**Solar walking astronaut: product brief**

**Who it is for**
- A consumer brand that sells science kits wants a small astronaut robot, for children of eight and up.
- The child builds it, puts it in the sun and watches it walk. It has to show that light alone does the work.

**What it must do**
- Walk on two legs, with both arms swinging in step.
- Run on its own solar supply, rated 1 V and 0.08 W in full sun. No battery and no switch.
- Take one to two steps a second in full sun on a flat table, without falling over at any setting of the panel.
- Let the child tilt the panel by hand through at least 120 degrees. It stays where it is put.

**The kit**
- No more than 20 pieces in the bag, counting any pre-built unit as one.
- One small screwdriver is the only tool. No glue, no soldering.

**Limits**
- At most 70 mm wide, and 95 mm long and high, at any panel setting.
- At most 45 g built.
- Takes a 20 N press on the head.
- Dry use on tables and windowsills.
- EN 71 and ASTM F963.

**Look**
- White suit, dark glossy face.

**Cost and volume**
- A cheap product: cost decides wherever two answers both work.
- 100,000 a year, made under contract.

**The maker**
- A moulder of small plastic parts with a bench for light assembly.
- No mould may need more than two slides.
- There is no painting or printing.

---

**What 0.08 W can lift**

The supply sets everything else, so I start there. Two cell strips of 24.5 x 12.8 mm have 627 mm² between them. Full sun puts about 0.63 W on that, so 0.08 W asks for 13 % efficiency, which ordinary cells give. They fit on a bought epoxy panel of 30 x 30 x 3.2 mm, giving 1 V and 80 mA.

That feeds one 6 x 12 mm coreless motor directly. I take 10,000 rpm at 0.03 mN·m running and 0.05 mN·m stalled. Two motors, one per leg, would halve the current to each and need something to keep the legs in step. One motor on one crank shaft keeps them in step for nothing.

The legs hang on two crank pins half a turn apart. At the brief's 45 g, a 2 mm throw asks 0.44 N x 2 mm = 0.9 mN·m just to lift the body. With friction and rocking I estimate 2.5 mN·m, still to be tested. A 4 mm throw would step higher but ask about 5.

For one to two steps a second the shaft must turn at 30 to 60 rpm, so the reduction is near 200. A worm is compact, but at perhaps 35 % efficiency it gives 0.03 x 198 x 0.35 = 2.1 mN·m, which is too little. Four spur stages of 30 to 8 teeth give 3.75⁴ = 198. At 90 % a mesh that is 3.9 mN·m running and 6.5 stalled, at 51 rpm.

**Standing on one foot**

A walker either shifts its weight sideways over each foot or has feet that reach under the middle. Shifting needs another motion, so I make the feet reach. Each is 32.2 mm long and has two bars, 2.8 mm wide and 1.9 mm high, that run 5.3 mm past the midline. The toy can then stand on either foot alone.

The two feet's bars share the same space, so they have to step over each other. As the feet draw level, one is 4 mm higher, which clears the 1.9 mm bar by 2.1 mm. Where the bars begin to overlap the legs lean, and about 1 mm is left.

Each leg has an eye on its crank pin and a boss 14.4 mm above it, which slides up and down in a slot in the body. The sole is 30 mm below the pin, so its stroke is 4 x 44.4 / 14.4 = 12.3 mm. The back shell carries the slot as an open hook, and the front shell closes it. A child can drop the legs in from the front.

The panel hangs behind, and its 6 g at 34 mm pulls the centre of mass back by 6 x 34 / 40 = 5 mm. The middle of the foot therefore stands 4 mm behind the shells' seam, and the gearbox's motor sits forward and low.

The arms need no drive of their own. Each crank pin runs on past the leg into a fork, whose axle passes out through the seam at the shoulder. The fork's pivot is 15.4 mm from the crank, so the arm rocks asin(2 / 15.4) = 7.5 degrees each way.

**A gearbox 10 mm thick**

Three stages would need wheels of about 47 teeth, 19 mm across, at 11 mm centres. Two of those don't fit the 21.9 x 26.6 mm room in the torso. With four stages the wheels are 12.4 mm across and every meshing pair of shafts is 7.6 mm apart, so the train folds back on itself. Three identical cluster gears run loose on two 1 mm steel pins, and one mould makes all three.

Gears, pinion and cranks are moulded acetal, which runs dry. The output wheel is the worst loaded. At stall its teeth carry 6.5 / 6 = 1.1 N. With that at the tip of one tooth, 0.9 mm high and 0.56 mm thick at the root, the stress is 6 x 1.1 x 0.9 / (1.3 x 0.56²) = 15 MPa, well inside acetal's strength of about 60 MPa.

The crank shaft is drawn brass D wire, 2 mm across. The flat carries the torque, and it lets the two like cranks go on only half a turn apart.

Case and cover are ABS. Two round pegs in two round holes 28.2 mm apart would fight over the scatter between the mouldings. One peg therefore presses into a square seat, which locates the cover. The other presses between the flats of a slot that points at the square, which only stops it turning.

**The wing that tilts**

A panel on top of the head would raise the mass and hide the astronaut, so it goes in a tray hinged between two arms of the back shell. Screws or a separate pin would add pieces. Instead each arm hides a moulded leaf, 3 mm high and 1.15 mm thick, with a 2 mm peg that snaps 1.1 mm into an eye in the tray. A pip on the same leaf drops into notches every 30 degrees.

The tray's weight asks 6 g x 14.5 mm = 0.9 mN·m. I estimate that the seated pips hold 3.5. The leads leave through a hole in the back wall and loop past the hinge, where the tray's near wall is cut away. A pin-and-socket connector, 1.8 mm across, joins each motor lead to its panel lead, and its halves come fitted to the leads. The hole is 2.8 mm at its narrowest, so the motor's two halves pass one after the other, the second beside the first one's lead: 1.8 + 0.6 = 2.4 mm. The motor's red lead ends in a pin and its black one in a socket, and the panel's the other way round. Jaws under the tray grip both connectors.

**Moulds, colour and the bag**

At 100,000 a year, with a moulder, every body piece is injection moulded with draft, the legs in glass-filled nylon and the rest in ABS, and the shells and head have walls of about 1.1 to 1.4 mm. The shells part on the seam and draw fore and aft without slides. Without paint, the dark face has to be its own piece: a black visor from a polished cavity, snapped to a white helmet.

The bench builds the gearbox, because its parts are too fine for a child. It presses the pinion on the motor and the motor into the case, lays in pins, gears and shaft, then presses on the cover and the cranks.

The child presses each arm on its lever. The key between them has one corner cut off, so an arm fits only its own lever, one way round. The legs go on the cranks and the unit goes into the back shell, with its leads out through the hole. Then come the arms, the front shell and two 2.2 x 6 mm screws. The helmet closes round the neck, the visor snaps on, the panel clips in its tray, and the tray snaps between the back shell's arms. Last, the leads are plugged together and their connectors pressed into the jaws under the tray. For service, a hooked wire through two windows under the chin frees the visor, the helmet then slides back off the neck, and the same two screws open the body.

**Against the brief**

*Walking.* The step rate works out at 1.7 a second at the rated 3.9 mN·m. At the estimated 2.5 the motor turns faster, so staying under two isn't shown: its speed on this panel must be worked out, and the reduction raised if need be. That it walks without falling at every panel setting is to be tested, since the 2.5 mN·m and the centre of mass are estimates. Both arms swing with the legs: met. Supply of 1 V and 0.08 W, with no battery or switch: met by the panel's rating. Swapped leads would make it walk backward, but pin doesn't fit pin.

*Panel.* The notches hold it at six settings over 150 degrees, and it moves through 181: met for range, as 120 were asked. Between notches it may slip to the next, and the holding torque is to be tested, also after days in hot sun, where the sprung leaves creep. The buyer must say whether six clicks, 30 degrees apart, will do for a panel that stays where it is put. Snapping the tray in strains the leaf's root by 1.5 x 1.15 x 1.1 / 7.8² = 3 %, which is high for ABS. Even for a joint that is made once or twice this stays open: the peg must be shorter or the leaf longer, and it needs a trial.

*Size and mass.* Width is 61.6 mm of the 70 allowed. Length reaches about 77 mm with the panel level, and height about 82 mm with it upright, both under 95: met. Mass is estimated at 40 g, against 45: met.

*20 N on the head.* Met by my sums, even on one foot, but this is the weak spot and a 20 N press on one foot must prove it. The crown of the head stands 6.2 mm ahead of the foot's middle and the bars are 29 mm apart, so the front bar takes 10 + 20 x 6.2 / 29 = 14.3 N. At 6.3 mm, with its rounded corners counted, that gives 90 / 1.39 = 65 MPa, and ABS bears about 40. In ABS the leg's link would be overloaded too. The load stands 16 mm inboard of the crank pin, so the guide rib pushes on the link with 20 x 16 / 23 = 14 N, and where it thins to 1.8 mm that gives 14 x 10.7 / 2.9 = 52 MPa. Away from the crank's lowest point the spur train should turn back under the press and bring both feet down, which shares the load. Thicker bars would leave less room for the feet to pass. So both legs are moulded in nylon with 30 % glass, which bears about 100 MPa even when damp, 1.5 times the 65. It costs and weighs more than ABS, and may wear the crank pins, which a walking trial must show. The step where the link thins still has a sharp inner corner, which raises its 52 MPa, so it must get a radius. Each outer guide rib of the back shell takes the same 14 N. A rib 1.2 mm thick, loaded 2.6 mm beyond the web that braces it, would see 14 x 2.6 / 0.8 = 46 MPa. So the rib is 1.35 mm thick and the web sits higher, where the lever leaves it room to end 1.8 mm from the load: 14 x 1.8 / 1.0 = 25 MPa, which ABS bears.

*Kit.* 15 pieces, of 20 at most: met. No glue or solder: met. One tool only: met for the build, as the leads plug together. Service takes a hooked wire too, and the buyer must say whether it may. Heat-shrink sleeves would cost less than connectors, but they add two pieces and need hot air, which can burn a child.

*The rest.* Dry use: met, as nothing is sealed or needs to be, though white ABS yellows on a windowsill, so a UV-stabilised grade must be chosen. White suit and dark face: met without paint. No mould has more than two slides: met, the tray having one at each ear and the visor one at the brow and one under the chin. EN 71 and ASTM F963: to be tested. The back wall's rear edges are rounded for it. The edges of the hinge's arms beside the tray are still square, and the test must show whether they can stay so. Cost: not costed; moulds, bought parts and bench time must be priced before release.

**Still open**
- The press on one foot and the walking trial of nylon legs on acetal pins hold up the release.
- The buyer's answer on the clicks holds up two moulds: the tray's, for its notches, and the back shell's, for its pips.
- The leaf's strain holds up the back shell's mould as well, and the link's sharp corner the legs' moulds.
- The motor's speed on this panel holds up the gearbox's moulds, and the buyer's answer on the hooked wire the helmet's and the visor's.
- The costing holds up the release too.

design.py (build123d, millimetres) builds the pieces and their assembly, and ends with product, the parts list, where each made piece names the folder of its shop programs. Its other words: bodies: what moves as one, the first standing still; joins: how the copies of a body hold; joints: a tree, each at 0 in the pose drawn; flexible: thin and springy; stops: copies that meet at the end of a range; loops: pins that close a linkage; couples: gears, screws, belts and cables; followers: pushed along until they touch; cables: drawn only; order: each copy with the way it comes from, and how far; show: about six seconds of the product at work; along: threaded on before the wire is fixed; limbs: a latch, tab or flap that bends as part of its piece; yearly: how many are made in a year; spec: the ratings, loads, sizes and flows of such a product; aside: pushed off its place meanwhile; drives: what moves each axis; balances: it walks, flies, swims or balances. Part 1 of 2:

FILE: design.py
"""Solar walking astronaut: a panel feeds one motor, and two cranks move both legs and both arms."""
import functools
import math

from build123d import *


# Torso frame: x forward from the seam, y to the left, z up from the underside.
# Pieces with an axis across the body are drawn in the side view: X forward, Y up, Z out to the right from the middle.

# ---- Moulding and fits
WALL = 1.3
DRAFT, RIB_DRAFT = 1.0, 0.6
RIB = 1.0
PLAY = 0.2  # running fits, on the diameter
GAP = 0.1  # seats, on each side
FLOAT = 0.15  # faces that slide past each other, on each side
GRIP, PEG_GRIP = 0.08, 0.05  # press fits in ABS, on the diameter: lighter on the thin ones
SHAFT_GRIP = 0.02  # acetal hubs on both shafts
LEAD = 0.3  # lead-in chamfers
EDGE, CORNER = 0.3, 0.6

# ---- Torso
HALF_W, TORSO_H = 21.5, 29.2
BACK_D, FRONT_D = 12.0, 12.5
TOP_CHAMFER = 1.1
RIDGE, RIDGE_INSET = 2.4, 3.3
UPPER_RIDGE = (18.2, 20.2, 25.2, 28.0)  # heights of its lower root, its face and its upper root
LOWER_RIDGE = (6.1, 8.1)  # heights of its face and its root
SIGHT_Z, SIGHT_D = 12.3, 3.0
HINGE_X, HINGE_Z = -19.8, 25.6
BRACKET_Y, BRACKET_R, BRACKET_ROUND = 16.7, 3.3, 1.0
HINGE_D, HINGE_ENGAGED, CHANNEL_DEPTH = 2.0, 1.1, 2.7
LEAF_T, LEAF_H, LEAF_SLIT = 1.15, 3.0, 0.55
CLICK, CLICKS, NOTCH, PRELOAD = 30.0, range(-3, 3), 0.3, 0.25  # the tray's detent
NECK_HALF_L, NECK_HALF_W, NECK_STEP = 5.0, 5.0, 1.2
SCREW_Y, SCREW_Z = 8.6, 17.6
SCREW_D, SCREW_L, SCREW_HEAD_D, SCREW_HEAD_H = 2.2, 6.0, 4.2, 1.8  # pan head for plastics
PILOT_D, POST_D, WELL_D, TOWER_D, NEST = 1.8, 4.4, 4.5, 6.6, 1.0
WIRE_Y, WIRE_Z, WIRE_HOLE_D, WIRE_SAG = 8.5, 24.0, 3.0, 7.0
SEAT_H, SEAT_CLEAR, SLOT_CLEAR = 2.0, 2.0, 0.5

# ---- Head, about the middle of its seam
HEAD_X, HEAD_Z = 2.2, 36.9
HELMET = (21.5, 17.5, -21.0, 2.45)  # half width, half height, depth, fullness
VISOR = (20.0, 16.0, 13.1, 2.75)
OVAL = 2.27  # fullness of the cross-section: 2 is an ellipse
HELMET_WALL, VISOR_WALL = 1.2, 1.2
HELMET_BASE, VISOR_BASE = -4.9, -6.3
VISOR_FLOOR = 1.1
BEAD, BEAD_W, CHIN_NOTCH = 0.3, 1.0, 0.8
SPIGOT = 1.2
PAD_H, PAD_W, PAD_L, PAD_ANGLE = 0.8, 7.0, 6.0, 39.5
PAD_SINK, PAD_TAPER, PAD_SLOPE = 2.0, 0.4, 24.0
EAR_Y, EAR_TOP, EAR_L = 22.6, 0.8, 8.0
EAR_ROOT_Y, EAR_ROOT_Z, EAR_CHAMFER, EAR_DRAFT = 19.3, 3.4, 0.6, 5.0
LUG_Y, LUG_Z, LUG_D, LUG_H, LUG_R = 19.7, -2.0, 2.6, 1.5, 0.9
PEG_D, PEG_L, PEG_HOLE_L = 1.8, 4.5, 5.0
BROW_Z, BROW_W, BROW_T, BROW_BARB, BROW_RAMP = 15.6, 6.0, 1.0, 0.45, 1.6
CATCH_Y, CATCH_W, CATCH_X, CATCH_RAMP, CATCH_BARB = 10.0, 3.5, 6.8, 1.8, 0.7

# ---- Gearbox
MODULE, PINION_TEETH, WHEEL_TEETH = 0.4, 8, 30
SHIFT, BACKLASH = 0.45, 0.08
PINION_FORM, WHEEL_FORM = (PINION_TEETH, SHIFT, 0.85), (WHEEL_TEETH, -SHIFT, 1.0)  # teeth, shift, addendum
STAGE = WHEEL_TEETH / PINION_TEETH  # four stages: 198 to 1
CENTRES = MODULE * (PINION_TEETH + WHEEL_TEETH) / 2
WHEEL_W, PINION_W, THRUST, THRUST_D = 1.2, 2.1, 0.3, 2.2
GATE_R, DIMPLE_D, DIMPLE_DEPTH = 3.5, 2.0, 0.35
SPACER_D, SPACER_FLAT = 2.8, 1.0
STAGE_PITCH = (THRUST + WHEEL_W + PINION_W + GAP) / 2
CRANK_X, CRANK_Z = -3.0, 9.4
FRONT_ANGLE, TOP_ANGLE, MOTOR_ANGLE = 35.0, 135.0, -65.0
CASE_HALF, CASE_WALL, CASE_R = 5.0, 1.1, 2.0
CASE_PEG_D, CASE_PEG_L, CASE_POST_D = 1.4, 2.5, 3.4
PEG_SEAT_W, PEG_SLOT_L, PEG_SEAT_R = CASE_PEG_D - PEG_GRIP, 1.7, 0.5
PIN_D, FRONT_PIN_L, TOP_PIN_L, PIN_BOSS = 1.0, 10.0, 8.0, 0.9  # ISO 2338 dowels, shut in blind seats
SHAFT_D, SHAFT_L, SHAFT_FLAT, SHAFT_POINT = 2.0, 24.0, 0.4, 0.2
JOURNAL_D, TUBE_D, TUBE_END, JOURNAL_START = 4.0, 6.2, 8.0, 5.5
MOTOR_D, MOTOR_L, MOTOR_SHAFT_D, MOTOR_SHAFT_L = 6.0, 12.0, 0.8, 3.0  # 0612 coreless motor
MOTOR_SHAFT_IN, MOTOR_PLAY, PINION_BORE, PINION_CAP = 10.0, 0.04, 2.4, 0.8
MOTOR_RPM, MOTOR_TORQUE, MOTOR_STALL, MESH_EFFICIENCY = 10000, 0.00003, 0.00005, 0.9  # in full sun, N m
MOTOR_FACE, SLEEVE_L, MOTOR_LAND, PINION_HOLE_D = -4.8, 6.0, 2.8, 5.2
CRADLE_Y, MOTOR_STOP = 13.0, 1.4
CLEAT_X, CLEAT_L, CLEAT_H, CLEAT_GAP = 2.0, 3.0, 2.0, 0.45
THROW, CRANK_PIN_D, CRANK_DISC_D, CRANK_HUB_D = 2.0, 2.5, 7.4, 5.4
CRANK_ANGLE = -112.0

# ---- Legs, about the crank pin; heights in the outlines are above the sole
LEG_L, FOOT_X = 30.0, -1.0  # shin and foot stand behind the link, under the centre of mass
GUIDE_L, GUIDE_D, GUIDE_H, GUIDE_RIB = 14.4, 2.4, 1.5, 1.2
WEB_X, WEB_Z = -4.8, 22.4
LINK_IN, LINK_OUT, LINK_W, LINK_STEP, LINK_TIP_R, LEG_HUB_D = 14.4, 16.2, 6.4, 5.0, 1.6, 4.8
FOOT_L, FOOT_H, FOOT_IN, FOOT_OUT, FOOT_R = 32.2, 3.6, 6.3, 21.0, 1.2
BEVEL_FOOT, BEVEL_ANGLE = 0.4, 46.0
TOE_LAND, TOE_SLOPE = 1.0, 1.2
BAR_W, BAR_H, BAR_R, BAR_REACH = 2.8, 1.9, 0.9, 5.3
SHIN_IN, SHIN_OUT, SHIN_PLATE = 9.4, 17.3, 2.3
THIGH_TOP = 17.8
SHIN = [(-5.0, 2.5), (6.7, 2.5), (9.2, 11.4), (9.5, 14.2), (7.2, THIGH_TOP), (-4.9, THIGH_TOP), (-4.9, 15.8), (-2.9, 13.8), (-2.9, 11.6)]
SHIN_WEB = -1.5
STUDS, STUD_D, STUD_H = [(0.5, 7.9), (-0.7, 14.5)], 4.2, 1.2
KNEE_CAP, KNEE_CAP_H = [(1.8, 12.4), (8.8, 11.3), (9.1, 14.1), (1.8, 13.2)], 0.5

# ---- Arms, about the shoulder at mid-swing
SHOULDER_Z = 24.5
ARM_IN, ARM_PARTING, ARM_OUT, DOME_H, LEDGE = 21.9, 23.3, 28.6, 2.2, 0.7
SHOULDER_R, ELBOW_R, DRUM_TAPER, DRUM_BELLY = 6.2, 5.6, 0.9, 0.15
UPPER_ARM_L, UPPER_ARM_ANGLE, UPPER_ARM_W, UPPER_ARM_T = 14.8, 28.5, 5.2, 2.2
HAND_ANGLE = -28.0
PALM, PALM_T = [(1.0, 0.3), (10.4, 5.3), (11.6, 2.8), (9.8, -5.0), (4.6, -5.4), (1.0, -4.4)], 3.8  # its upper corner is the thumb
PALM_R, PALM_ROUND = 1.5, 1.2
FINGER_W, FINGER_T, FINGER_PITCH, FINGER_ROOT, FIRST_FINGER = 2.5, 3.5, 2.0, 6.0, 2.3
FINGER_TIPS = (12.5, 12.3, 11.6, 10.6)
CREASE_L, CREASE_DEPTH, CREASE_ANGLE = 4.5, 0.9, 35.0
LEVER_IN, LEVER_OUT, LEVER_W, FORK_W, FORK_END, FORK_FLARE = 17.9, 19.7, 6.1, 7.4, 19.2, 0.8
AXLE_D, KEY_W, KEY_T, KEY_L, KEY_CORNER = 5.2, 3.4, 2.8, 5.5, 0.9
CRUSH_D, CRUSH_START = 0.8, 1.0

# ---- Panel tray, about its hinge
TILT = 10.7
PANEL, PANEL_T, PANEL_R, PANEL_PROUD = 30.0, 3.2, 2.0, 1.1
CELL_L, CELL_W, CELL_GAP, CELL_LINES = 24.5, 12.8, 0.6, 6
LINE_W, LINE_H, LINE_PITCH, BUS_W = 0.25, 0.1, 2.3, 0.9
TRAY, TRAY_H, TRAY_X, TRAY_R, POCKET_R, RIM_R = 33.2, 7.2, -14.5, 1.0, 0.5, 0.5
CLIP_W, CLIP_H, CLIP_LIP, CLIP_UNDER = 7.4, 1.5, 0.5, 0.4
WINDOW_L, WINDOW_W, LEAD_WAY = 1.5, 27.0, 24.0
TAB_Y, TAB_W, TAB_L, TAB_T = -8.9, 2.0, 1.3, 1.2
TRAY_EAR_R, EAR_RAMP = 2.3, 1.0
LEAD_Y, PAD_X, PAD_WINDOW = 4.0, -24.0, 4.0
SPLICE_X, SPLICE_D, SPLICE_L, WIRE_D = -13.0, 1.8, 9.0, 0.6
KEEPER_L, KEEPER_H, KEEPER_GAP = 4.0, 2.0, 1.6


def polar(length, angle):
    return Vector(length * math.cos(math.radians(angle)), length * math.sin(math.radians(angle)))


def lean(length, angle=DRAFT):
    return length * math.tan(math.radians(angle))


def cap_radius(base, height):
    return (base ** 2 + height ** 2) / (2 * height)


# ---- Places that follow from the sizes
CRANK_AT = Vector(CRANK_X, CRANK_Z)
FRONT_PIN_AT = CRANK_AT + polar(CENTRES, FRONT_ANGLE)
TOP_PIN_AT = FRONT_PIN_AT + polar(CENTRES, TOP_ANGLE)
MOTOR_AT = FRONT_PIN_AT + polar(CENTRES, MOTOR_ANGLE)
SHOULDER_AT = Vector(0, SHOULDER_Z)
ELBOW_AT = polar(UPPER_ARM_L, UPPER_ARM_ANGLE - 90)
CASE_IN = CASE_HALF - CASE_WALL
CASE_BACK, CASE_FRONT = WALL + GAP - BACK_D, FRONT_D - WALL - GAP
CASE_LOW, CASE_HIGH = WALL + 3 * GAP, TORSO_H - WALL - 3 * GAP
CASE_PEGS = [(CASE_BACK + CASE_R, CASE_HIGH - CASE_R), (CASE_FRONT - CASE_R, CASE_LOW + CASE_R)]
FIRST_WHEEL = FLOAT + GAP + THRUST - CASE_IN
OUTPUT_Z = FIRST_WHEEL + 3 * STAGE_PITCH
LEVER_MID = math.degrees(math.atan2(CRANK_X, SHOULDER_Z - CRANK_Z))
GUIDE_Z, GUIDE_HALF = CRANK_Z + GUIDE_L, GUIDE_D / 2 + FLOAT
HOOK_Z, HOOK_TOP = GUIDE_Z - THROW - GUIDE_HALF - PLAY, TORSO_H - WALL - SLOT_CLEAR
INNER_GUIDE, OUTER_GUIDE = (LINK_IN - FLOAT - GUIDE_RIB, LINK_IN - FLOAT), (LINK_OUT + FLOAT, LEVER_IN - PLAY)
LEAF_Y, PEG_TIP, PIP_TIP = TRAY / 2 + FLOAT, TRAY / 2 - HINGE_ENGAGED, TRAY / 2 - NOTCH - PRELOAD
LEAF_ROOT_Y, CHANNEL_HALF = LEAF_Y + lean(-HINGE_X - BACK_D, RIB_DRAFT), LEAF_H / 2 + LEAF_SLIT
NECK_GROOVE = (HEAD_Z + HELMET_BASE - GAP, HEAD_Z + HELMET_BASE + WALL + 2 * GAP)
PANEL_SEAT = PANEL_PROUD - PANEL_T
SPLICE_Z = PANEL_SEAT - WALL - SPLICE_D / 2
BOTH = (1, -1)
SCREWS = [(side * SCREW_Y, SCREW_Z) for side in BOTH]


# ---- Sketches
def outline(points, plane=Plane.XY, radius=0.0):
    with BuildSketch(plane) as sketch:
        Polygon(*points, align=None)
        if sketch.face().normal_at().Z < 0:
            add(-sketch.face(), mode=Mode.REPLACE)
        if radius:
            fillet(sketch.vertices(), radius)
    return sketch.sketch


def rect(x0, x1, y0, y1, plane=Plane.XY, radius=0.0):
    (x0, x1), (y0, y1) = sorted((x0, x1)), sorted((y0, y1))
    return outline([(x0, y0), (x1, y0), (x1, y1), (x0, y1)], plane, radius)


def discs(places, diameter, plane=Plane.XY):
    with BuildSketch(plane) as sketch:
        with Locations(*places):
            Circle(diameter / 2)
    return sketch.sketch


def across(x):
    """The plane across the body at x: its own x is y, its own y is z."""
    return Plane.YZ.offset(x)


def level(z):
    return Plane.XY.offset(z)


def drafted(sketch, amount, taper=DRAFT):
    """A round-cornered outline on a level plane, raised along Z with draft."""
    rim = sketch.face().outer_wire()
    top = rim.offset_2d(-lean(abs(amount), taper), kind=Kind.INTERSECTION)
    return Solid.make_loft([rim, Pos(0, 0, amount) * top], ruled=True)


def peg(diameter, length, lead=LEAD):
    """A round peg along Z with a lead-in at its tip."""
    with BuildPart() as part:
        Cylinder(diameter / 2, length, align=(Align.CENTER, Align.CENTER, Align.MIN))
        chamfer(part.edges().sort_by(Axis.Z)[-1], lead)
    return part.part


def socket(diameter, depth, lead=LEAD, draft=0.0):
    """The room of a hole along Z with a lead-in at its mouth; with draft it narrows from there."""
    r = diameter / 2
    with BuildPart() as part:
        revolve(outline([(0, 0), (r + lead, 0), (r, lead), (r - lean(depth, draft), depth), (0, depth)], Plane.XZ), Axis.Z)
    return part.part


def shaft_socket(depth):
    """The room of a D-shaped hole along Z, with a lead-in; its flat lies toward Y."""
    flat = SHAFT_D / 2 - SHAFT_FLAT
    with BuildPart() as part:
        add(socket(SHAFT_D - SHAFT_GRIP, depth))
        extrude(outline([(flat + LEAD, 0), (flat, LEAD), (flat, depth), (SHAFT_D, depth), (SHAFT_D, 0)], Plane.YZ), SHAFT_D, both=True, mode=Mode.SUBTRACT)
    return part.part


def rib(y0, y1, low, high, root, length, taper=RIB_DRAFT):
    """An upright rib along x, with a lead-in on both sides of its tip."""
    with BuildPart() as part:
        extrude(rect(y0, y1, low, high, across(root)), length, taper=taper)
        tip = part.faces().sort_by(Axis.X)[-1 if length > 0 else 0]
        chamfer(tip.edges().filter_by(Axis.Z), LEAD)
    return part.part


def jaws(gap, height, length):
    """Two jaws along X that hang from the plane XY and pinch a wire between them; their mouth is flared."""
    with BuildPart() as part:
        for side in BOTH:
            jaw = [(0, 0), (0, 2 * LEAD - height), (LEAD, -height), (WALL, -height), (WALL, 0)]
            extrude(outline([(side * (gap / 2 + y), z) for y, z in jaw], Plane.YZ), length / 2, both=True)
    return part.part


def facing(origin, direction):
    return Plane(origin, z_dir=direction).location


# ---- Torso
def torso_section(inset):
    """The outline at the seam; with an inset, that of the room inside."""
    if inset:
        return rect(inset - HALF_W, HALF_W - inset, inset, TORSO_H - inset, across(0), CORNER)
    half = [(HALF_W, 0), (HALF_W, TORSO_H - TOP_CHAMFER), (HALF_W - TOP_CHAMFER, TORSO_H)]
    return outline(half + [(-y, z) for y, z in reversed(half)], across(0), CORNER)


def neck(way, inset=0.0):
    """Half of the neck: a collar, the groove for the helmet's floor and a flange."""
    stem, collar = NECK_HALF_W, NECK_HALF_W + NECK_STEP
    (low, high), root = NECK_GROOVE, TORSO_H - WALL / 2
    half = [(collar, root), (collar, low), (stem, low), (stem, high), (collar, high), (collar, high + WALL)]
    with BuildPart() as part:
        if inset:
            extrude(rect(inset - stem, stem - inset, TORSO_H - 2 * WALL, high, across(0)), way * (NECK_HALF_L - inset), taper=DRAFT)
        else:
            extrude(outline(half + [(-y, z) for y, z in reversed(half)], across(0)), way * NECK_HALF_L, taper=RIB_DRAFT)
    return part.part


@functools.cache
def chest(inset):
    """The front half of the torso with its two ridges; with an inset, the room inside it."""
    root, face, side = FRONT_D, FRONT_D + RIDGE, HALF_W - lean(FRONT_D)
    (under, low, high, over), (belt, waist) = UPPER_RIDGE, LOWER_RIDGE
    profile = [(-5, -5), (face, -5), (face, belt), (root, waist), (root, under), (face, low), (face, high), (root - 2 * RIDGE, over + 2 * (over - high)), (-5, TORSO_H + 5)]
    plan = [(-5, -side - RIDGE_INSET), (root - RIDGE, -side - RIDGE_INSET), (face + RIDGE, 2 * RIDGE_INSET - side)]
    with BuildPart() as part:
        extrude(torso_section(inset), face + 1, taper=DRAFT)
        for points, plane in ((profile, Plane.XZ), (plan + [(x, -y) for x, y in reversed(plan)], Plane.XY)):
            with BuildSketch(plane):
                add(outline(points))
                if inset:
                    offset(amount=-inset, kind=Kind.INTERSECTION)
            extrude(amount=2 * TORSO_H, both=True, mode=Mode.INTERSECT)
    return part.part


def seam_openings(way):
    """Half of each opening in the seam: shoulder bearings, sight holes and the slots for the legs."""
    swing = THROW * GUIDE_Z / GUIDE_L + LINK_W / 2 + SLOT_CLEAR
    with BuildPart() as part:
        for side in BOTH:
            wall = Plane.XZ.offset(side * (HALF_W - WALL / 2))
            extrude(discs([(0, SHOULDER_Z)], AXLE_D + PLAY, wall), WALL, both=True)
            extrude(discs([(0, SIGHT_Z)], SIGHT_D, wall), WALL, both=True)
            slot = rect(side * (LINK_IN - PLAY), side * (SHIN_OUT + PLAY), -1, WALL + 1, across(0))
            extrude(slot, CRANK_X + way * swing, taper=RIB_DRAFT)
    return part.part


@functools.cache
def back_room():
    """The room in the back shell, with the core of the neck."""
    with BuildPart() as part:
        extrude(torso_section(WALL), WALL - BACK_D, taper=DRAFT)
        fillet(part.faces().sort_by(Axis.X)[0].edges(), EDGE)
        add(neck(-1, WALL))
    return part.part


@functools.cache
def screw_wells():
    """The wells that sink the screws from behind, and the hole for the leads."""
    seat = -NEST - WALL
    with BuildPart() as part:
        extrude(discs(SCREWS, WELL_D, across(seat)), -BACK_D, taper=-RIB_DRAFT)
        extrude(discs(SCREWS, SCREW_D + PLAY, across(seat)), WALL)
        add(facing((-BACK_D, WIRE_Y, WIRE_Z), (1, 0, 0)) * socket(WIRE_HOLE_D, WALL, 2 * LEAD, 5 * DRAFT))
    return part.part


def bracket_edge(side):
    """The room that rounds a bracket's outer edge, round its end and along its underside."""
    face, hinge = HALF_W - lean(-HINGE_X), Axis((HINGE_X, 0, HINGE_Z), (0, 1, 0))
    under, run = HINGE_Z - BRACKET_R, -BACK_D - HINGE_X
    with BuildPart() as part:
        with BuildSketch(across(HINGE_X)) as edge:
            with BuildLine():
                low, high = (side * (face - BRACKET_ROUND), under - GAP), (side * (face + PLAY), under + BRACKET_ROUND + GAP)
                Polyline(high, (side * (face + 1), high[1]), (side * (face + 1), under - 1), (low[0], under - 1), low)
                SagittaArc(low, high, -side * BRACKET_ROUND / 4)
            make_face()
        revolve(axis=hinge, revolution_arc=180)
        way = Vector(run, side * lean(run), -lean(run))
        extrude(across(HINGE_X) * edge.sketch_local, way.length, dir=way.normalized())
    return part.part


def rear_edges():
    """The room that rounds the back wall's edges: along the bottom, along the top between the brackets, and up both sides to them."""
    fall, half_h = lean(BACK_D), (HINGE_Z - BRACKET_R - EDGE) / 2
    runs = [(Plane.XZ, fall, -1, HALF_W), (Plane.XZ, TORSO_H - fall, 1, BRACKET_Y - GAP)]
    runs += [(level(half_h), side * (HALF_W - fall), side, half_h) for side in BOTH]
    with BuildPart() as part:
        for plane, edge, out, half in runs:
            with BuildSketch(plane):
                with BuildLine():
                    start, end = (CORNER - BACK_D, edge + out * GAP), (-BACK_D - GAP, edge - out * CORNER)
                    Polyline(end, (-BACK_D - 1, end[1]), (-BACK_D - 1, edge + out), (start[0], edge + out), start)
                    SagittaArc(start, end, -out * CORNER / 4)
                make_face()
            extrude(amount=half, both=True)
    return part.part


def hinge_channel(side):
    """Each bracket is a channel, open to the tray and to the rear; its two flanges guide the tray sideways."""
    section = rect(side * (BRACKET_Y - 1), side * (BRACKET_Y + CHANNEL_DEPTH), HINGE_Z - CHANNEL_HALF, HINGE_Z + CHANNEL_HALF, across(-BACK_D))
    with BuildPart() as part:
        extrude(section, HINGE_X + BACK_D - BRACKET_R - 1, taper=-RIB_DRAFT)
    return part.part


def hinge_leaf(side):
    """A leaf in the channel carries a round peg for the tray's ear, and behind it a pip that is sprung into the ear's notches."""
    tip, half = HINGE_X - TRAY_EAR_R + GAP, LEAF_H / 2
    fall, pip = lean(-BACK_D - tip, RIB_DRAFT), LEAF_Y + GAP - PIP_TIP
    plan = [(-BACK_D, LEAF_ROOT_Y), (HINGE_X, LEAF_Y), (tip, LEAF_Y + lean(HINGE_X - tip)), (tip, LEAF_ROOT_Y + LEAF_T - 2 * fall), (-BACK_D, LEAF_ROOT_Y + LEAF_T)]
    with BuildPart() as part:
        extrude(outline([(x, side * y) for x, y in plan], level(HINGE_Z)), half, both=True)
        flanks = [(-BACK_D, -half), (-BACK_D, half), (tip, half - fall), (tip, fall - half)]
        extrude(outline([(x, HINGE_Z + z) for x, z in flanks], Plane.XZ), HALF_W, both=True, mode=Mode.INTERSECT)
        add(facing((HINGE_X, side * (LEAF_Y + GAP), HINGE_Z), (0, -side, 0)) * peg(HINGE_D, LEAF_Y + GAP - PEG_TIP, PLAY))
        vee = [(LEAF_Y + GAP, -pip), (LEAF_Y + GAP, pip), (PIP_TIP + GAP, GAP), (PIP_TIP + GAP, -GAP)]
        extrude(outline([(side * y, HINGE_Z + z) for y, z in vee], across(HINGE_X)), tip - HINGE_X)
    return part.part


def leaf_windows():
    """Beside each leaf's root the back wall is open, for the core that forms the leaf's face and the front of its peg."""
    with BuildPart() as part:
        for side in BOTH:
            window = rect(side * (PEG_TIP - 2 * GAP), side * LEAF_ROOT_Y, HINGE_Z - LEAF_H / 2, HINGE_Z + LEAF_H / 2, across(-BACK_D))
            extrude(window, 2 * WALL, taper=-RIB_DRAFT)
    return part.part


def case_seats(floor, way):
    """Ribs on a shell's floor that locate the gearbox sideways."""
    with BuildPart() as part:
        for side in BOTH:
            for low, high in ((WALL / 2, SCREW_Z - TOWER_D / 2 - SEAT_CLEAR), (SCREW_Z + TOWER_D / 2 + SEAT_CLEAR, TORSO_H - WALL / 2)):
                add(rib(side * (CASE_HALF + GAP), side * (CASE_HALF + GAP + RIB + GAP), low, high, floor, way * SEAT_H, DRAFT))
    return part.part


def leg_guide(inner, outer, start, end, high=TORSO_H - WALL / 2):
    """A pair of ribs along x, left and right; the inner ones hang from the roof."""
    with BuildPart() as part:
        for side in BOTH:
            add(rib(side * inner, side * outer, HOOK_Z - WALL, high, start, end - start))
    return part.part


def make_back_shell():
    floor, reach = WALL - BACK_D, HINGE_X - BRACKET_R
    under = HINGE_Z - BRACKET_R
    with BuildPart() as part:
        extrude(torso_section(0), reach - 1, taper=DRAFT)
        # Side profile: the torso, and the round-ended brackets that carry the tray
        with BuildSketch(Plane.XZ):
            with BuildLine():
                tangent = Vector(HINGE_X, HINGE_Z) + polar(BRACKET_R, 270 - DRAFT)
                crown = (HINGE_X, HINGE_Z + BRACKET_R)
                Polyline(crown, (HINGE_X + 1, TORSO_H + 1), (1, TORSO_H + 1), (1, -1), (-BACK_D, -1), (-BACK_D, under - lean(-HINGE_X - BACK_D)), tangent)
                ThreePointArc(tangent, (reach, HINGE_Z), crown)
            make_face()
        extrude(amount=HALF_W + 1, both=True, mode=Mode.INTERSECT)
        between = rect(-BRACKET_Y, BRACKET_Y, under - 2, TORSO_H + 2, across(-BACK_D))
        extrude(between, reach, taper=-RIB_DRAFT, mode=Mode.SUBTRACT)
        for side in BOTH:
            add(bracket_edge(side), mode=Mode.SUBTRACT)
        add(rear_edges(), mode=Mode.SUBTRACT)
        add(neck(-1))
        add(back_room(), mode=Mode.SUBTRACT)
        # Screw towers, each with a nest for the front shell's post
        extrude(discs(SCREWS, TOWER_D, across(0)), floor, taper=-RIB_DRAFT)
        with Locations(*[facing((0, y, z), (-1, 0, 0)) for y, z in SCREWS]):
            add(socket(POST_D + PLAY, NEST), mode=Mode.SUBTRACT)
        add(screw_wells(), mode=Mode.SUBTRACT)
        add(case_seats(floor, 1))
        # Hooks: each leg's boss slides on the inner rib's edge, and its link runs between the ribs
        add(leg_guide(*INNER_GUIDE, floor, CRANK_X + GUIDE_HALF))
        back, mouth = CRANK_X - GUIDE_HALF, CRANK_X + GUIDE_HALF
        throat = [(back, HOOK_Z), (mouth - 2 * LEAD, HOOK_Z), (mouth + LEAD, HOOK_Z - 2 * LEAD), (mouth + LEAD, HOOK_TOP + LEAD), (mouth - LEAD, HOOK_TOP), (back, HOOK_TOP)]
        for side in BOTH:
            extrude(outline(throat, Plane.XZ.offset(side * sum(INNER_GUIDE) / 2)), GUIDE_RIB / 2 + GAP, both=True, mode=Mode.SUBTRACT)
        add(leg_guide(*OUTER_GUIDE, floor, 0, HINGE_Z - LEAF_H / 2 - RIB))
        # A web behind each lever braces the outer rib against the side wall
        for side in BOTH:
            web = rect(side * (OUTER_GUIDE[1] - EDGE), side * (HALF_W - WALL / 2), WEB_Z - RIB / 2, WEB_Z + RIB / 2, across(floor))
            extrude(web, WEB_X - floor, taper=RIB_DRAFT)
        add(seam_openings(-1), mode=Mode.SUBTRACT)
        for side in BOTH:
            add(hinge_channel(side), mode=Mode.SUBTRACT)
            add(hinge_leaf(side))
        add(leaf_windows(), mode=Mode.SUBTRACT)
    return part.part


@functools.cache
def front_room():
    with BuildPart() as part:
        add(chest(WALL))
        add(neck(1, WALL))
    return part.part


def motor_cradle(root):
    """One rib cradles the motor's can, and one stands behind its end, beside the leads."""
    top, end = MOTOR_AT.Y + MOTOR_D / 2 + WALL, MOTOR_L - MOTOR_FACE + PLAY
    with BuildPart() as part:
        extrude(rect(CRADLE_Y, CRADLE_Y + RIB + GAP, 0, top, across(root)), MOTOR_AT.X + EDGE - root, taper=RIB_DRAFT)
        extrude(discs([MOTOR_AT], MOTOR_D + PLAY, Plane.XZ), -HALF_W, mode=Mode.SUBTRACT)
        extrude(rect(end, end + RIB + GAP, 0, top, across(root)), MOTOR_AT.X + MOTOR_D / 2 - MOTOR_STOP - root, taper=RIB_DRAFT)
    return part.part


def make_front_shell():
    floor, deep = FRONT_D - WALL, FRONT_D + RIDGE - WALL
    with BuildPart() as part:
        add(chest(0))
        add(neck(1))
        # Ribs and posts stand in the room
        with BuildPart(mode=Mode.PRIVATE) as room:
            add(front_room())
            for side in BOTH:
                add(rib(side * (CASE_HALF + GAP), side * (CASE_HALF + GAP + RIB + GAP), SCREW_Z + POST_D, TORSO_H, deep, -RIDGE - SEAT_H, DRAFT), mode=Mode.SUBTRACT)
                extrude(rect(side * INNER_GUIDE[0], side * INNER_GUIDE[1], HOOK_Z - WALL, TORSO_H, across(deep)), -deep, taper=RIB_DRAFT, mode=Mode.SUBTRACT)
            extrude(discs(SCREWS, POST_D, across(0)), deep, taper=-RIB_DRAFT, mode=Mode.SUBTRACT)
            add(motor_cradle(deep), mode=Mode.SUBTRACT)
        add(room.part, mode=Mode.SUBTRACT)
        # Noses of the guide ribs close the hooks of the back shell
        for side in BOTH:
            inner, outer, tip = INNER_GUIDE[0] + FLOAT, INNER_GUIDE[1] - FLOAT, CRANK_X + GUIDE_HALF
            nose = [(0, inner), (0, outer), (tip + LEAD, outer), (tip, outer - LEAD), (tip, inner)]
            extrude(outline([(x, side * y) for x, y in nose], level(HOOK_Z)), HOOK_TOP - GAP - HOOK_Z)
        extrude(discs(SCREWS, POST_D, across(0)), -NEST, taper=RIB_DRAFT)
        with Locations(*[facing((-NEST, y, z), (1, 0, 0)) for y, z in SCREWS]):
            add(socket(PILOT_D, floor + NEST - PLAY, LEAD, RIB_DRAFT), mode=Mode.SUBTRACT)
        add(seam_openings(1), mode=Mode.SUBTRACT)
    return part.part


# ---- Head
def oval(half_w, half_h, x=0.0):
    bent = lambda v: math.copysign(abs(v) ** (2 / OVAL), v)
    turns = [math.radians(a) for a in range(-90, 270, 30)]
    points = [(x, half_w * bent(round(math.cos(t), 9)), half_h * bent(round(math.sin(t), 9))) for t in turns]
    return Face(Wire([Edge.make_spline(points, periodic=True, parameters=list(range(len(points) + 1)))]))


@functools.cache
def dome(shape, grow=0.0):
    """Half an egg from the seam along x, lofted through ovals; it leans in from the seam for draft."""
    half_w, half_h, depth, fullness = shape
    depth += math.copysign(1, depth) * grow
    sections = []
    for step in range(10):
        along, out = math.sin(math.radians(9 * step)), math.cos(math.radians(9 * step))
        norm = (along ** fullness + out ** fullness) ** (1 / fullness)
        size = out / norm * (1 - 0.02 * along)
        sections.append(oval((half_w + grow) * size, (half_h + grow) * size, depth * along / norm))
    with BuildPart() as part:
        loft([*sections, Vertex(depth, 0, 0)])
    return part.part


def above(z, way, slope=DRAFT):
    """All that lies above a floor at z, which rises by the draft as it leaves the seam."""
    with BuildPart() as part:
        extrude(outline([(-way, z - lean(1, slope)), (way * 30, z + lean(30, slope)), (way * 30, 30), (-way, 30)], Plane.XZ), 30, both=True)
    return part.part


@functools.cache
def helmet_room():
    """The room in the helmet, with the bosses for the visor's dowels and the slot for the neck."""
    floor = HELMET_BASE + WALL
    with BuildPart() as part:
        add(dome(HELMET, -HELMET_WALL))
        add(above(floor, -1, RIB_DRAFT), mode=Mode.INTERSECT)
        for side in BOTH:
            boss = rect(side * (LUG_Y - PEG_D / 2 - RIB - GAP), side * EAR_Y, floor - 2, LUG_Z + PEG_D / 2 + RIB + GAP, across(-SPIGOT - GAP), RIB)
            extrude(boss, HELMET[2], taper=-DRAFT, mode=Mode.SUBTRACT)
            add(facing((0, side * LUG_Y, LUG_Z), (-1, 0, 0)) * socket(PEG_D + GAP, PEG_HOLE_L, LEAD / 2))
        slot = rect(-NECK_HALF_W - FLOAT, NECK_HALF_W + FLOAT, HELMET_BASE - 1, floor + 1, across(0))
        extrude(slot, -HEAD_X - NECK_HALF_L, taper=RIB_DRAFT)
    return part.part


@functools.cache
def helmet_body():
    with BuildPart() as part:
        add(dome(HELMET))
        # Two pads on the temples follow the shell
        for side in BOTH:
            ray = Plane((0, 0, 0), x_dir=(1, 0, 0), z_dir=(0, side * math.sin(math.radians(PAD_ANGLE)), math.cos(math.radians(PAD_ANGLE))))
            half, foot = PAD_W / 2 + PAD_SINK, HELMET[1] - PAD_SINK
            with BuildPart(mode=Mode.PRIVATE) as pad:
                plan = [(5, -half), (5, half), (-PAD_L - PAD_SINK, half - PAD_TAPER), (-PAD_L - PAD_SINK, PAD_TAPER - half)]
                extrude(outline(plan, ray.offset(foot)), PAD_W, taper=PAD_SLOPE)
                add(dome(HELMET, PAD_H), mode=Mode.INTERSECT)
            add(pad.part)
            # and two flat ones cover the ears
            ear = [(EAR_ROOT_Y, HELMET_BASE - 1), (EAR_Y - 2 * EAR_CHAMFER, HELMET_BASE - 1), (EAR_Y, HELMET_BASE + EAR_CHAMFER), (EAR_Y, EAR_TOP), (EAR_ROOT_Y, EAR_ROOT_Z)]
            extrude(outline([(side * y, z) for y, z in ear], across(0)), -EAR_L, taper=EAR_DRAFT)
        add(above(HELMET_BASE, -1, RIB_DRAFT), mode=Mode.INTERSECT)
    return part.part


def helmet_catches():
    """Two tongues carry the floor forward, and their barbs drop into windows in the visor's floor."""
    low, top, tip, fall = HELMET_BASE, HELMET_BASE + WALL, CATCH_X + CATCH_RAMP, lean(CATCH_X, RIB_DRAFT)
    tongue = [(0, low), (CATCH_X, low - fall), (CATCH_X, low - fall - CATCH_BARB), (CATCH_X + EDGE, low - fall - CATCH_BARB), (tip, low), (tip, top - 2 * fall), (0, top)]
    with BuildPart() as part:
        for side in BOTH:
            extrude(outline(tongue, Plane.XZ.offset(side * CATCH_Y)), CATCH_W / 2, both=True)
    return part.part


def catch_windows():
    """A hooked wire in these windows lifts the barbs, and the visor comes off."""
    with BuildPart() as part:
        for side in BOTH:
            window = rect(CATCH_X - FLOAT, CATCH_X + CATCH_RAMP + FLOAT, side * (CATCH_Y - CATCH_W / 2 - PLAY), side * (CATCH_Y + CATCH_W / 2 + PLAY), level(HELMET_BASE))
            extrude(window, VISOR_BASE - HELMET_BASE - 1, taper=-DRAFT)
    return part.part


def brow_ledge():
    """A ledge under the crown, just inside the rim, for the visor's hook."""
    roof = HELMET[1] - HELMET_WALL / 2
    with BuildPart() as part:
        extrude(outline([(0, roof), (0, BROW_Z + LEAD), (-LEAD, BROW_Z), (-SPIGOT, BROW_Z), (-SPIGOT, roof)], Plane.XZ), BROW_W / 2, both=True)
    return part.part


def make_helmet():
    with BuildPart() as part:
        add(helmet_body())
        add(helmet_room(), mode=Mode.SUBTRACT)
        add(brow_ledge())
        add(helmet_catches())
    return part.part


@functools.cache
def visor_room():
    """The room in the visor, with the notches along its chin and round the neck."""
    with BuildPart() as part:
        add(dome(VISOR, -VISOR_WALL))
        add(above(VISOR_BASE + VISOR_FLOOR, 1), mode=Mode.INTERSECT)
        root = rect(-BROW_W / 2 - PLAY, BROW_W / 2 + PLAY, BROW_Z - GAP - BROW_T, VISOR[1], across(0))  # of the brow hook
        extrude(root, VISOR[2], taper=-DRAFT, mode=Mode.SUBTRACT)
        extrude(rect(-EAR_Y, EAR_Y, VISOR_BASE - 1, HELMET_BASE + EDGE, across(0)), CHIN_NOTCH)
        collar = NECK_HALF_W + NECK_STEP + 2 * GAP
        extrude(rect(-collar, collar, VISOR_BASE - 1, HELMET_BASE + 1, across(0)), NECK_HALF_L - HEAD_X + GAP)
    return part.part


@functools.cache
def visor_body():
    with BuildPart() as part:
        # The bead runs along the seam and round the chin
        add(dome(VISOR, BEAD))
        add(Pos(BEAD_W + 1, 0, 0) * above(VISOR_BASE + BEAD_W, 1, -DRAFT), mode=Mode.SUBTRACT)
        add(dome(VISOR))
        add(above(VISOR_BASE, 1), mode=Mode.INTERSECT)
        for side in BOTH:
            with BuildPart(mode=Mode.PRIVATE) as lug:
                extrude(discs([(side * LUG_Y, LUG_Z)], LUG_D, across(0)), LUG_H)
                fillet(lug.edges().sort_by(Axis.X)[-1], LUG_R)
            add(lug.part)
    return part.part


def brow_groove():
    """The room for the helmet's ledge, between the visor's rim and the barb of its hook."""
    with BuildPart() as part:
        extrude(rect(-SPIGOT - GAP, 0, -BROW_W / 2 - PLAY, BROW_W / 2 + PLAY, level(BROW_Z - GAP)), HELMET_WALL)
    return part.part


def visor_spigot():
    """The lip and the two dowels that locate it in the helmet, and the hook at its brow; the rims of both domes give as it snaps."""
    low, top, catch = BROW_Z - GAP - BROW_T, BROW_Z + BROW_BARB, -SPIGOT - GAP
    hook = [(0, low), (0, top), (catch - EDGE, top), (catch - BROW_RAMP, BROW_Z - EDGE), (catch - BROW_RAMP, low)]
    with BuildPart() as part:
        extrude(oval(HELMET[0] - HELMET_WALL - FLOAT, HELMET[1] - HELMET_WALL - FLOAT), SPIGOT, dir=(-1, 0, 0))
        extrude(oval(VISOR[0] - VISOR_WALL + GAP, VISOR[1] - VISOR_WALL + GAP), SPIGOT, dir=(-1, 0, 0), mode=Mode.SUBTRACT)
        split(bisect_by=level(LUG_Z + LUG_D))
        extrude(outline(hook, Plane.XZ), BROW_W / 2 + PLAY, both=True)
        add(brow_groove(), mode=Mode.SUBTRACT)
        with Locations(*[facing((0, side * LUG_Y, LUG_Z), (-1, 0, 0)) for side in BOTH]):
            add(peg(PEG_D, PEG_L))
    return part.part


def make_visor():
    with BuildPart() as part:
        add(visor_body())
        add(visor_room(), mode=Mode.SUBTRACT)
        add(catch_windows(), mode=Mode.SUBTRACT)
        add(visor_spigot())
    return part.part


# ---- Legs
def off_sole(points):
    return [(x + FOOT_X, height - LEG_L) for x, height in points]


def shin_core():
    """The recess between the two plates of the shin, open to the front."""
    section = rect(FOOT_H - 1 - LEG_L, THIGH_TOP - WALL - LEG_L, SHIN_IN + SHIN_PLATE + GAP, SHIN_OUT - SHIN_PLATE - GAP, across(SHIN_WEB + FOOT_X))
    with BuildPart() as part:
        extrude(section, FOOT_L, taper=-RIB_DRAFT)
    return part.part


@functools.cache
def make_right_leg():
    parting, toe, sole = level(LINK_OUT), FOOT_L / 2, -LEG_L
    with BuildPart() as part:
        shin = outline(off_sole(SHIN), parting, CORNER)
        add(drafted(shin, SHIN_OUT - LINK_OUT))
        add(drafted(shin, SHIN_IN - LINK_OUT))
        add(shin_core(), mode=Mode.SUBTRACT)
        extrude(outline(off_sole(KNEE_CAP), level(SHIN_OUT)), KNEE_CAP_H, taper=15)
        stud_r = cap_radius(STUD_D / 2, STUD_H)
        with Locations(*[(x, y, SHIN_OUT + STUD_H - stud_r) for x, y in off_sole(STUDS)]):
            Sphere(stud_r, arc_size1=math.degrees(math.asin(1 - STUD_H / stud_r)), align=None)
        # Foot, solid to keep the weight low and chamfered at toe, heel and outer side, and the two bars that reach under the body
        with BuildPart() as foot:
            fall = lean(toe, RIB_DRAFT)
            corners = [(-toe, -2), (toe, -2), (toe, TOE_LAND), (toe - TOE_SLOPE, FOOT_H - fall), (TOE_SLOPE - toe, FOOT_H + fall), (-toe, TOE_LAND)]
            side_view = outline(off_sole(corners), parting, FOOT_R)
            add(drafted(side_view, FOOT_OUT - LINK_OUT, RIB_DRAFT))
            add(drafted(side_view, FOOT_IN - LINK_OUT, RIB_DRAFT))
            low, high = sole + BEVEL_FOOT, sole + 2 * FOOT_H
            bevel = [(low, FOOT_OUT), (high, FOOT_OUT - lean(high - low, BEVEL_ANGLE)), (high, FOOT_OUT + 1), (low, FOOT_OUT + 1)]
            extrude(outline(bevel, Plane.YZ), FOOT_L, both=True, mode=Mode.SUBTRACT)
            extrude(rect(FOOT_X - toe - GAP, FOOT_X + toe + GAP, -FOOT_OUT, FOOT_OUT, Plane.XZ.offset(LEG_L + 1), FOOT_R), -2 * FOOT_H, mode=Mode.INTERSECT)
            for end in BOTH:
                with BuildPart() as bar:
                    section = rect(FOOT_X + end * (toe - PLAY - BAR_W), FOOT_X + end * (toe - PLAY), sole - 2, sole + BAR_H, level(FOOT_IN), BAR_R)
                    extrude(section, -FOOT_IN - BAR_REACH, taper=RIB_DRAFT)
                    fillet(bar.faces().sort_by(Axis.Z)[0].edges(), CORNER)
            split(bisect_by=Plane.XZ.offset(LEG_L), keep=Keep.BOTTOM)
        # Link inside the torso: an eye for the crank pin, a thinner top between the guides, and a boss for the hook
        with BuildSketch(level(SHIN_OUT)):
            root = THIGH_TOP - LEG_L - 0.5
            Polygon((-LINK_W / 2, root), (LINK_W / 2, root), (LINK_W / 2, 0), (LINK_TIP_R, GUIDE_L), (-LINK_TIP_R, GUIDE_L), (-LINK_W / 2, 0), align=None)
            with Locations((0, GUIDE_L)):
                Circle(LINK_TIP_R)
        extrude(amount=LINK_IN - SHIN_OUT)
        extrude(rect(-LINK_W, LINK_W, LINK_STEP, 2 * GUIDE_L, parting), SHIN_OUT - LINK_OUT, mode=Mode.SUBTRACT)
        extrude(discs([(0, 0)], LEG_HUB_D, parting), LEVER_IN - PLAY - LINK_OUT, taper=DRAFT)
        add(facing((0, GUIDE_L, LINK_IN), (0, 0, -1)) * peg(GUIDE_D, GUIDE_H))
        add(Pos(0, 0, LINK_IN) * socket(CRANK_PIN_D + PLAY, LEVER_IN - LINK_IN), mode=Mode.SUBTRACT)
    return part.part


def make_left_leg():
    with BuildPart() as part:
        add(make_right_leg())
        mirror(about=Plane.XY, mode=Mode.REPLACE)
    return part.part


# ---- Arms
def drum(radius):
    """A joint's barrel, with a dome inside a narrow ledge."""
    rim, base = radius - DRUM_TAPER, radius - DRUM_TAPER - LEDGE
    with BuildPart() as part:
        with BuildSketch(Plane.XZ) as profile:
            with BuildLine():
                Polyline((0, ARM_OUT + DOME_H), (0, ARM_IN), (radius - PLAY, ARM_IN), (radius, ARM_PARTING))
                SagittaArc((radius, ARM_PARTING), (rim, ARM_OUT), -DRUM_BELLY)
                Line((rim, ARM_OUT), (base, ARM_OUT))
                RadiusArc((base, ARM_OUT), (0, ARM_OUT + DOME_H), -cap_radius(base, DOME_H))
            make_face()
            fillet(profile.vertices().sort_by_distance((rim, ARM_OUT, 0))[0], EDGE)
        revolve(axis=Axis.Z)
    return part.part


def drum_core(radius):
    """The hollow in a barrel."""
    mouth, top = radius - WALL - GAP, ARM_OUT + DOME_H - WALL
    with BuildPart() as part:
        with BuildSketch(Plane.XZ):
            with BuildLine():
                corner = (mouth - DRUM_TAPER, ARM_OUT - WALL)
                Polyline((0, top), (0, ARM_IN), (mouth, ARM_IN), corner)
                RadiusArc(corner, (0, top), -cap_radius(corner[0], DOME_H))
            make_face()
        revolve(axis=Axis.Z)
    return part.part


def key_section(clearance=0.0):
    """An oblong with one corner cut off: an arm goes on one way only, and on its own lever."""
    w, t = KEY_W / 2 + clearance, KEY_T / 2 + clearance
    return outline([(-w, -t), (w, -t), (w, t - KEY_CORNER), (w - KEY_CORNER, t), (-w, t)])


def key():
    with BuildPart() as part:
        extrude(key_section(), KEY_L)
        chamfer(part.faces().sort_by(Axis.Z)[-1].edges(), LEAD)
    return part.part


def key_socket():
    """The room for the key, with a lead-in; a crush rib in each of its four walls grips the key."""
    x, y = (KEY_W - GRIP + CRUSH_D) / 2, (KEY_T - GRIP + CRUSH_D) / 2
    with BuildPart() as part:
        extrude(key_section(GAP / 2), KEY_L + LEAD)
        extrude(key_section(GAP / 2 + LEAD), 2 * LEAD, taper=30)
        extrude(discs([(x, 0), (-x, 0), (0, y), (0, -y)], CRUSH_D, level(CRUSH_START)), KEY_L, mode=Mode.SUBTRACT)
    return part.part


def digit(root, tip, width, thickness):
    with BuildPart() as part:
        with BuildSketch(level(ARM_PARTING)):
            SlotCenterPoint((root + tip) / 2, tip, width)
        extrude(amount=thickness, taper=2)
        fillet(part.faces().sort_by(Axis.Z)[-1].edges(), 0.4 * width)
    return part.part


def hand():
    with BuildPart() as part:
        add(drafted(outline(PALM, level(ARM_PARTING), PALM_R), PALM_T, 2 * DRAFT))
        fillet(part.faces().sort_by(Axis.Z)[-1].edges(), PALM_ROUND)
        for k, tip in enumerate(FINGER_TIPS):
            y = FIRST_FINGER - k * FINGER_PITCH
            add(digit(Vector(FINGER_ROOT, y), Vector(tip, y), FINGER_W, FINGER_T - GAP * k))
        # The creases between the fingers run out on the back of the hand
        top, half = ARM_PARTING + PALM_T, lean(2 * CREASE_DEPTH, CREASE_ANGLE)
        for k, tip in enumerate(FINGER_TIPS[1:]):
            y, way = FIRST_FINGER - (k + 0.5) * FINGER_PITCH, Vector(CREASE_L, 0, -CREASE_DEPTH)
            vee = [(y, top + GAP), (y + half, top + GAP + 2 * CREASE_DEPTH), (y - half, top + GAP + 2 * CREASE_DEPTH)]
            extrude(outline(vee, across(tip - CREASE_L)), way.length + FINGER_W / 2, dir=way.normalized(), mode=Mode.SUBTRACT)
    return part.part


@functools.cache
def make_right_arm():
    with BuildPart() as part:
        with BuildSketch(Plane((0, 0, ARM_PARTING), x_dir=polar(1, UPPER_ARM_ANGLE), z_dir=ELBOW_AT)):
            with BuildLine():
                half, back = UPPER_ARM_W / 2, ARM_IN + EDGE - ARM_PARTING
                ThreePointArc((half, 0), (0, UPPER_ARM_T), (-half, 0))
                Polyline((-half, 0), (EDGE - half, back), (half - EDGE, back), (half, 0))
            make_face()
        extrude(amount=UPPER_ARM_L)
        add(drum(SHOULDER_R))
        add(Pos(ELBOW_AT) * drum(ELBOW_R))
        add(Pos(ELBOW_AT) * Rot(0, 0, HAND_ANGLE) * hand())
        add(drum_core(SHOULDER_R), mode=Mode.SUBTRACT)
        add(Pos(ELBOW_AT) * drum_core(ELBOW_R), mode=Mode.SUBTRACT)
        # Socket for the lever's key
        boss = rect(-KEY_W / 2 - WALL, KEY_W / 2 + WALL, -KEY_T / 2 - WALL, KEY_T / 2 + WALL, level(ARM_IN), WALL + EDGE)
        extrude(boss, ARM_OUT + DOME_H - WALL - ARM_IN, taper=-RIB_DRAFT)
        add(Pos(0, 0, ARM_IN) * key_socket(), mode=Mode.SUBTRACT)
    return part.part


def make_left_arm():
    with BuildPart() as part:
        add(make_right_arm())
        mirror(about=Plane.XY, mode=Mode.REPLACE)
    return part.part


@functools.cache
def make_right_lever():
    """A fork on the crank pin rocks the shoulder's axle."""
    throat = (SHOULDER_AT - CRANK_AT).length - THROW - 2 * PLAY
    with BuildPart() as part:
        with BuildSketch(level(LEVER_IN)) as plate:
            Circle(LEVER_W / 2)
            Polygon((-FORK_W / 2, -FORK_END), (FORK_W / 2, -FORK_END), (LEVER_W / 2, 0), (-LEVER_W / 2, 0), align=None)
            with Locations((0, -FORK_END)):
                SlotCenterToCenter(2 * (FORK_END - throat), CRANK_PIN_D + PLAY, rotation=90, mode=Mode.SUBTRACT)
            tips = plate.vertices().group_by(Axis.Y)[0].sort_by(Axis.X)
            chamfer(tips[1:3], FORK_FLARE)
            fillet([tips[0], tips[3]], CORNER)
        extrude(amount=LEVER_OUT - LEVER_IN)
        extrude(discs([(0, 0)], LEVER_W, level(LEVER_OUT)), HALF_W - WALL - FLOAT - LEVER_OUT, taper=25)
        extrude(discs([(0, 0)], AXLE_D, level(LEVER_OUT)), ARM_IN - LEVER_OUT)
        add(Pos(0, 0, ARM_IN) * Rot(0, 0, -LEVER_MID) * key())
        extrude(discs([(0, 0)], AXLE_D - 2 * WALL, level(LEVER_IN)), ARM_IN - LEVER_IN - WALL, taper=2, mode=Mode.SUBTRACT)
    return part.part


def make_left_lever():
    with BuildPart() as part:
        add(make_right_lever())
        mirror(about=Plane.XY, mode=Mode.REPLACE)
    return part.part

# ---- Gearbox
def teeth(count, shift, addendum, plane):
    """Involute teeth of 20 degrees; one tooth lies on X."""
    pressure, pitch = math.radians(20), MODULE * count / 2
    base, tip, root = pitch * math.cos(pressure), pitch + MODULE * (addendum + shift), pitch - MODULE * (1.25 - shift)
    involute = lambda a: math.tan(a) - a
    thickness = MODULE * (math.pi / 2 + 2 * shift * math.tan(pressure)) - BACKLASH / 2
    half = lambda r: math.degrees(thickness / (2 * pitch) + involute(pressure) - involute(math.acos(min(base / r, 1))))
    radii = (base, base + 0.4 * (tip - base), tip)
    with BuildSketch(plane) as sketch:
        with BuildLine():
            for k in range(count):
                at = 360 * k / count
                for way in BOTH:
                    Line(polar(root, at + way * half(base)), polar(base, at + way * half(base)))
                    ThreePointArc(*[polar(r, at + way * half(r)) for r in radii])
                RadiusArc(polar(tip, at - half(tip)), polar(tip, at + half(tip)), -tip)
                RadiusArc(polar(root, at + half(base)), polar(root, at + 360 / count - half(base)), -root)
        make_face()
    return sketch.sketch


def gate_dimple():
    """The gate's scar lies sunk in the wheel's back, outside the pinion of the next gear."""
    with BuildPart() as part:
        extrude(discs([(GATE_R, 0)], DIMPLE_D), DIMPLE_DEPTH, taper=20)
    return part.part


def make_pinion():
    """Its bore is blind: it is pressed on until the shaft's end stops it."""
    with BuildPart() as part:
        extrude(teeth(*PINION_FORM, Plane.XY), PINION_BORE + PINION_CAP)
        add(socket(MOTOR_SHAFT_D - SHAFT_GRIP, PINION_BORE), mode=Mode.SUBTRACT)
    return part.part


def make_cluster_gear():
    """It runs on a thrust hub that lies inside the roots of the next pinion's teeth."""
    with BuildPart() as part:
        extrude(teeth(*WHEEL_FORM, Plane.XY), WHEEL_W)
        extrude(teeth(*PINION_FORM, level(WHEEL_W)), PINION_W)
        extrude(discs([(0, 0)], THRUST_D), -THRUST)
        add(gate_dimple(), mode=Mode.SUBTRACT)
        add(Pos(0, 0, -THRUST) * socket(PIN_D + GAP, THRUST + WHEEL_W + PINION_W, LEAD / 2), mode=Mode.SUBTRACT)
    return part.part


def make_output_gear():
    """Its hub butts on the right crank, whose blind bore stops on the shaft's end."""
    length = JOURNAL_START - OUTPUT_Z
    with BuildPart() as part:
        extrude(teeth(*WHEEL_FORM, Plane.XY), WHEEL_W + GAP)
        add(peg(JOURNAL_D, length))
        add(gate_dimple(), mode=Mode.SUBTRACT)
        add(shaft_socket(length), mode=Mode.SUBTRACT)
    return part.part


def make_crank_shaft():
    """Drawn D wire: its flat lies parallel to the throw, so the two like cranks go on only half a turn apart."""
    with BuildPart() as part:
        Cylinder(SHAFT_D / 2, SHAFT_L)
        split(bisect_by=Plane.XZ.offset(SHAFT_FLAT - SHAFT_D / 2))
        chamfer(part.faces().filter_by(Plane.XY).edges(), SHAFT_POINT)
    return part.part


def make_crank():
    shoulder, disc, face = TUBE_END + FLOAT, SHAFT_L / 2 + PLAY, LINK_IN - PLAY
    with BuildPart() as part:
        add(facing((0, 0, shoulder), (0, 0, -1)) * peg(JOURNAL_D, shoulder - JOURNAL_START))
        extrude(discs([(0, 0)], CRANK_HUB_D, level(shoulder)), disc - shoulder, taper=-DRAFT)
        extrude(discs([(0, 0)], CRANK_DISC_D, level(disc)), face - disc)
        add(Pos(THROW, 0, face) * peg(CRANK_PIN_D, LEVER_OUT + GAP - face))
        add(Pos(0, 0, JOURNAL_START) * shaft_socket(SHAFT_L / 2 - JOURNAL_START), mode=Mode.SUBTRACT)
    return part.part


def case_outline(z, inset=0.0):
    return rect(CASE_BACK + inset, CASE_FRONT - inset, CASE_LOW + inset, CASE_HIGH - inset, level(z), CASE_R - inset)


def case_room():
    with BuildPart() as part:
        extrude(case_outline(CASE_IN, CASE_WALL), -2 * CASE_IN, taper=RIB_DRAFT)
        fillet(part.faces().sort_by(Axis.Z)[0].edges(), EDGE)
    return part.part


def pin_seat(length):
    """A blind seat for so much of a gear pin, with end play."""
    return socket(PIN_D + GAP / 2, length + GAP, LEAD / 2)


def peg_seat(length):
    """The room for a peg of the cover, with a lead-in; its flats grip the round peg, and its length lies along X."""
    lead = LEAD / 2
    with BuildPart() as part:
        for z, flare in ((0, lead), (lead, 0), (CASE_PEG_L + LEAD, 0)):
            with BuildSketch(level(z)):
                RectangleRounded(length + 2 * flare, PEG_SEAT_W + 2 * flare, PEG_SEAT_R + flare)
        loft(ruled=True)
    return part.part


def make_gear_case():
    with BuildPart() as part:
        extrude(case_outline(CASE_IN), -CASE_IN - CASE_HALF, taper=RIB_DRAFT)
        with BuildPart(mode=Mode.SUBTRACT):
            add(case_room())
            extrude(discs(CASE_PEGS, CASE_POST_D, level(CASE_IN)), -2 * CASE_IN, taper=-RIB_DRAFT, mode=Mode.SUBTRACT)
        # A square seat locates the cover; across the diagonal, a slot that points at it keeps the cover from turning
        square, slot = (Vector(x, y, CASE_IN) for x, y in CASE_PEGS)
        for at, length in ((square, PEG_SEAT_W), (slot, PEG_SLOT_L)):
            add(Plane(at, x_dir=slot - square, z_dir=(0, 0, -1)) * peg_seat(length), mode=Mode.SUBTRACT)
        # Bearing tube, motor sleeve, and the boss behind the front pin
        extrude(discs([CRANK_AT], TUBE_D, level(-CASE_HALF)), CASE_HALF - TUBE_END, taper=DRAFT)
        add(Pos(CRANK_AT) * Pos(0, 0, -TUBE_END) * socket(JOURNAL_D + PLAY, TUBE_END - CASE_IN, LEAD / 2, RIB_DRAFT), mode=Mode.SUBTRACT)
        mouth = MOTOR_FACE - SLEEVE_L
        extrude(discs([MOTOR_AT], MOTOR_D + 2 * CASE_WALL + 2 * PLAY, level(-CASE_HALF)), mouth + CASE_HALF, taper=RIB_DRAFT)
        add(Pos(MOTOR_AT) * Pos(0, 0, mouth) * socket(MOTOR_D + PLAY, SLEEVE_L - MOTOR_LAND, LEAD / 2, 2), mode=Mode.SUBTRACT)
        extrude(discs([MOTOR_AT], MOTOR_D - GRIP, level(MOTOR_FACE)), -MOTOR_LAND, mode=Mode.SUBTRACT)
        extrude(discs([MOTOR_AT], PINION_HOLE_D, level(MOTOR_FACE)), -CASE_IN - MOTOR_FACE, taper=2, mode=Mode.SUBTRACT)
        extrude(discs([FRONT_PIN_AT], SPACER_D, level(-CASE_HALF)), -PIN_BOSS, taper=DRAFT)
        # A cleat pinches both leads, so that a pull doesn't reach the motor
        add(Pos(CLEAT_X, WIRE_Z, -CASE_HALF) * jaws(CLEAT_GAP, CLEAT_H, CLEAT_L))
        # The spacer under the second cluster has a flat toward the first wheel, whose tips pass it by 0.4
        top = FIRST_WHEEL + STAGE_PITCH - THRUST - GAP
        with BuildSketch(Plane(TOP_PIN_AT - Vector(0, 0, CASE_IN), x_dir=FRONT_PIN_AT - TOP_PIN_AT, z_dir=(0, 0, 1))):
            Circle(SPACER_D / 2)
            add(rect(SPACER_FLAT, SPACER_D, -SPACER_D, SPACER_D), mode=Mode.SUBTRACT)
        extrude(amount=top + CASE_IN)
        extrude(discs([FRONT_PIN_AT], SPACER_D, level(-CASE_IN)), FLOAT)
        for at, length, mouth in ((FRONT_PIN_AT, FRONT_PIN_L, FLOAT - CASE_IN), (TOP_PIN_AT, TOP_PIN_L, top)):
            add(facing(at + Vector(0, 0, mouth), (0, 0, -1)) * pin_seat(mouth + length / 2), mode=Mode.SUBTRACT)
    return part.part
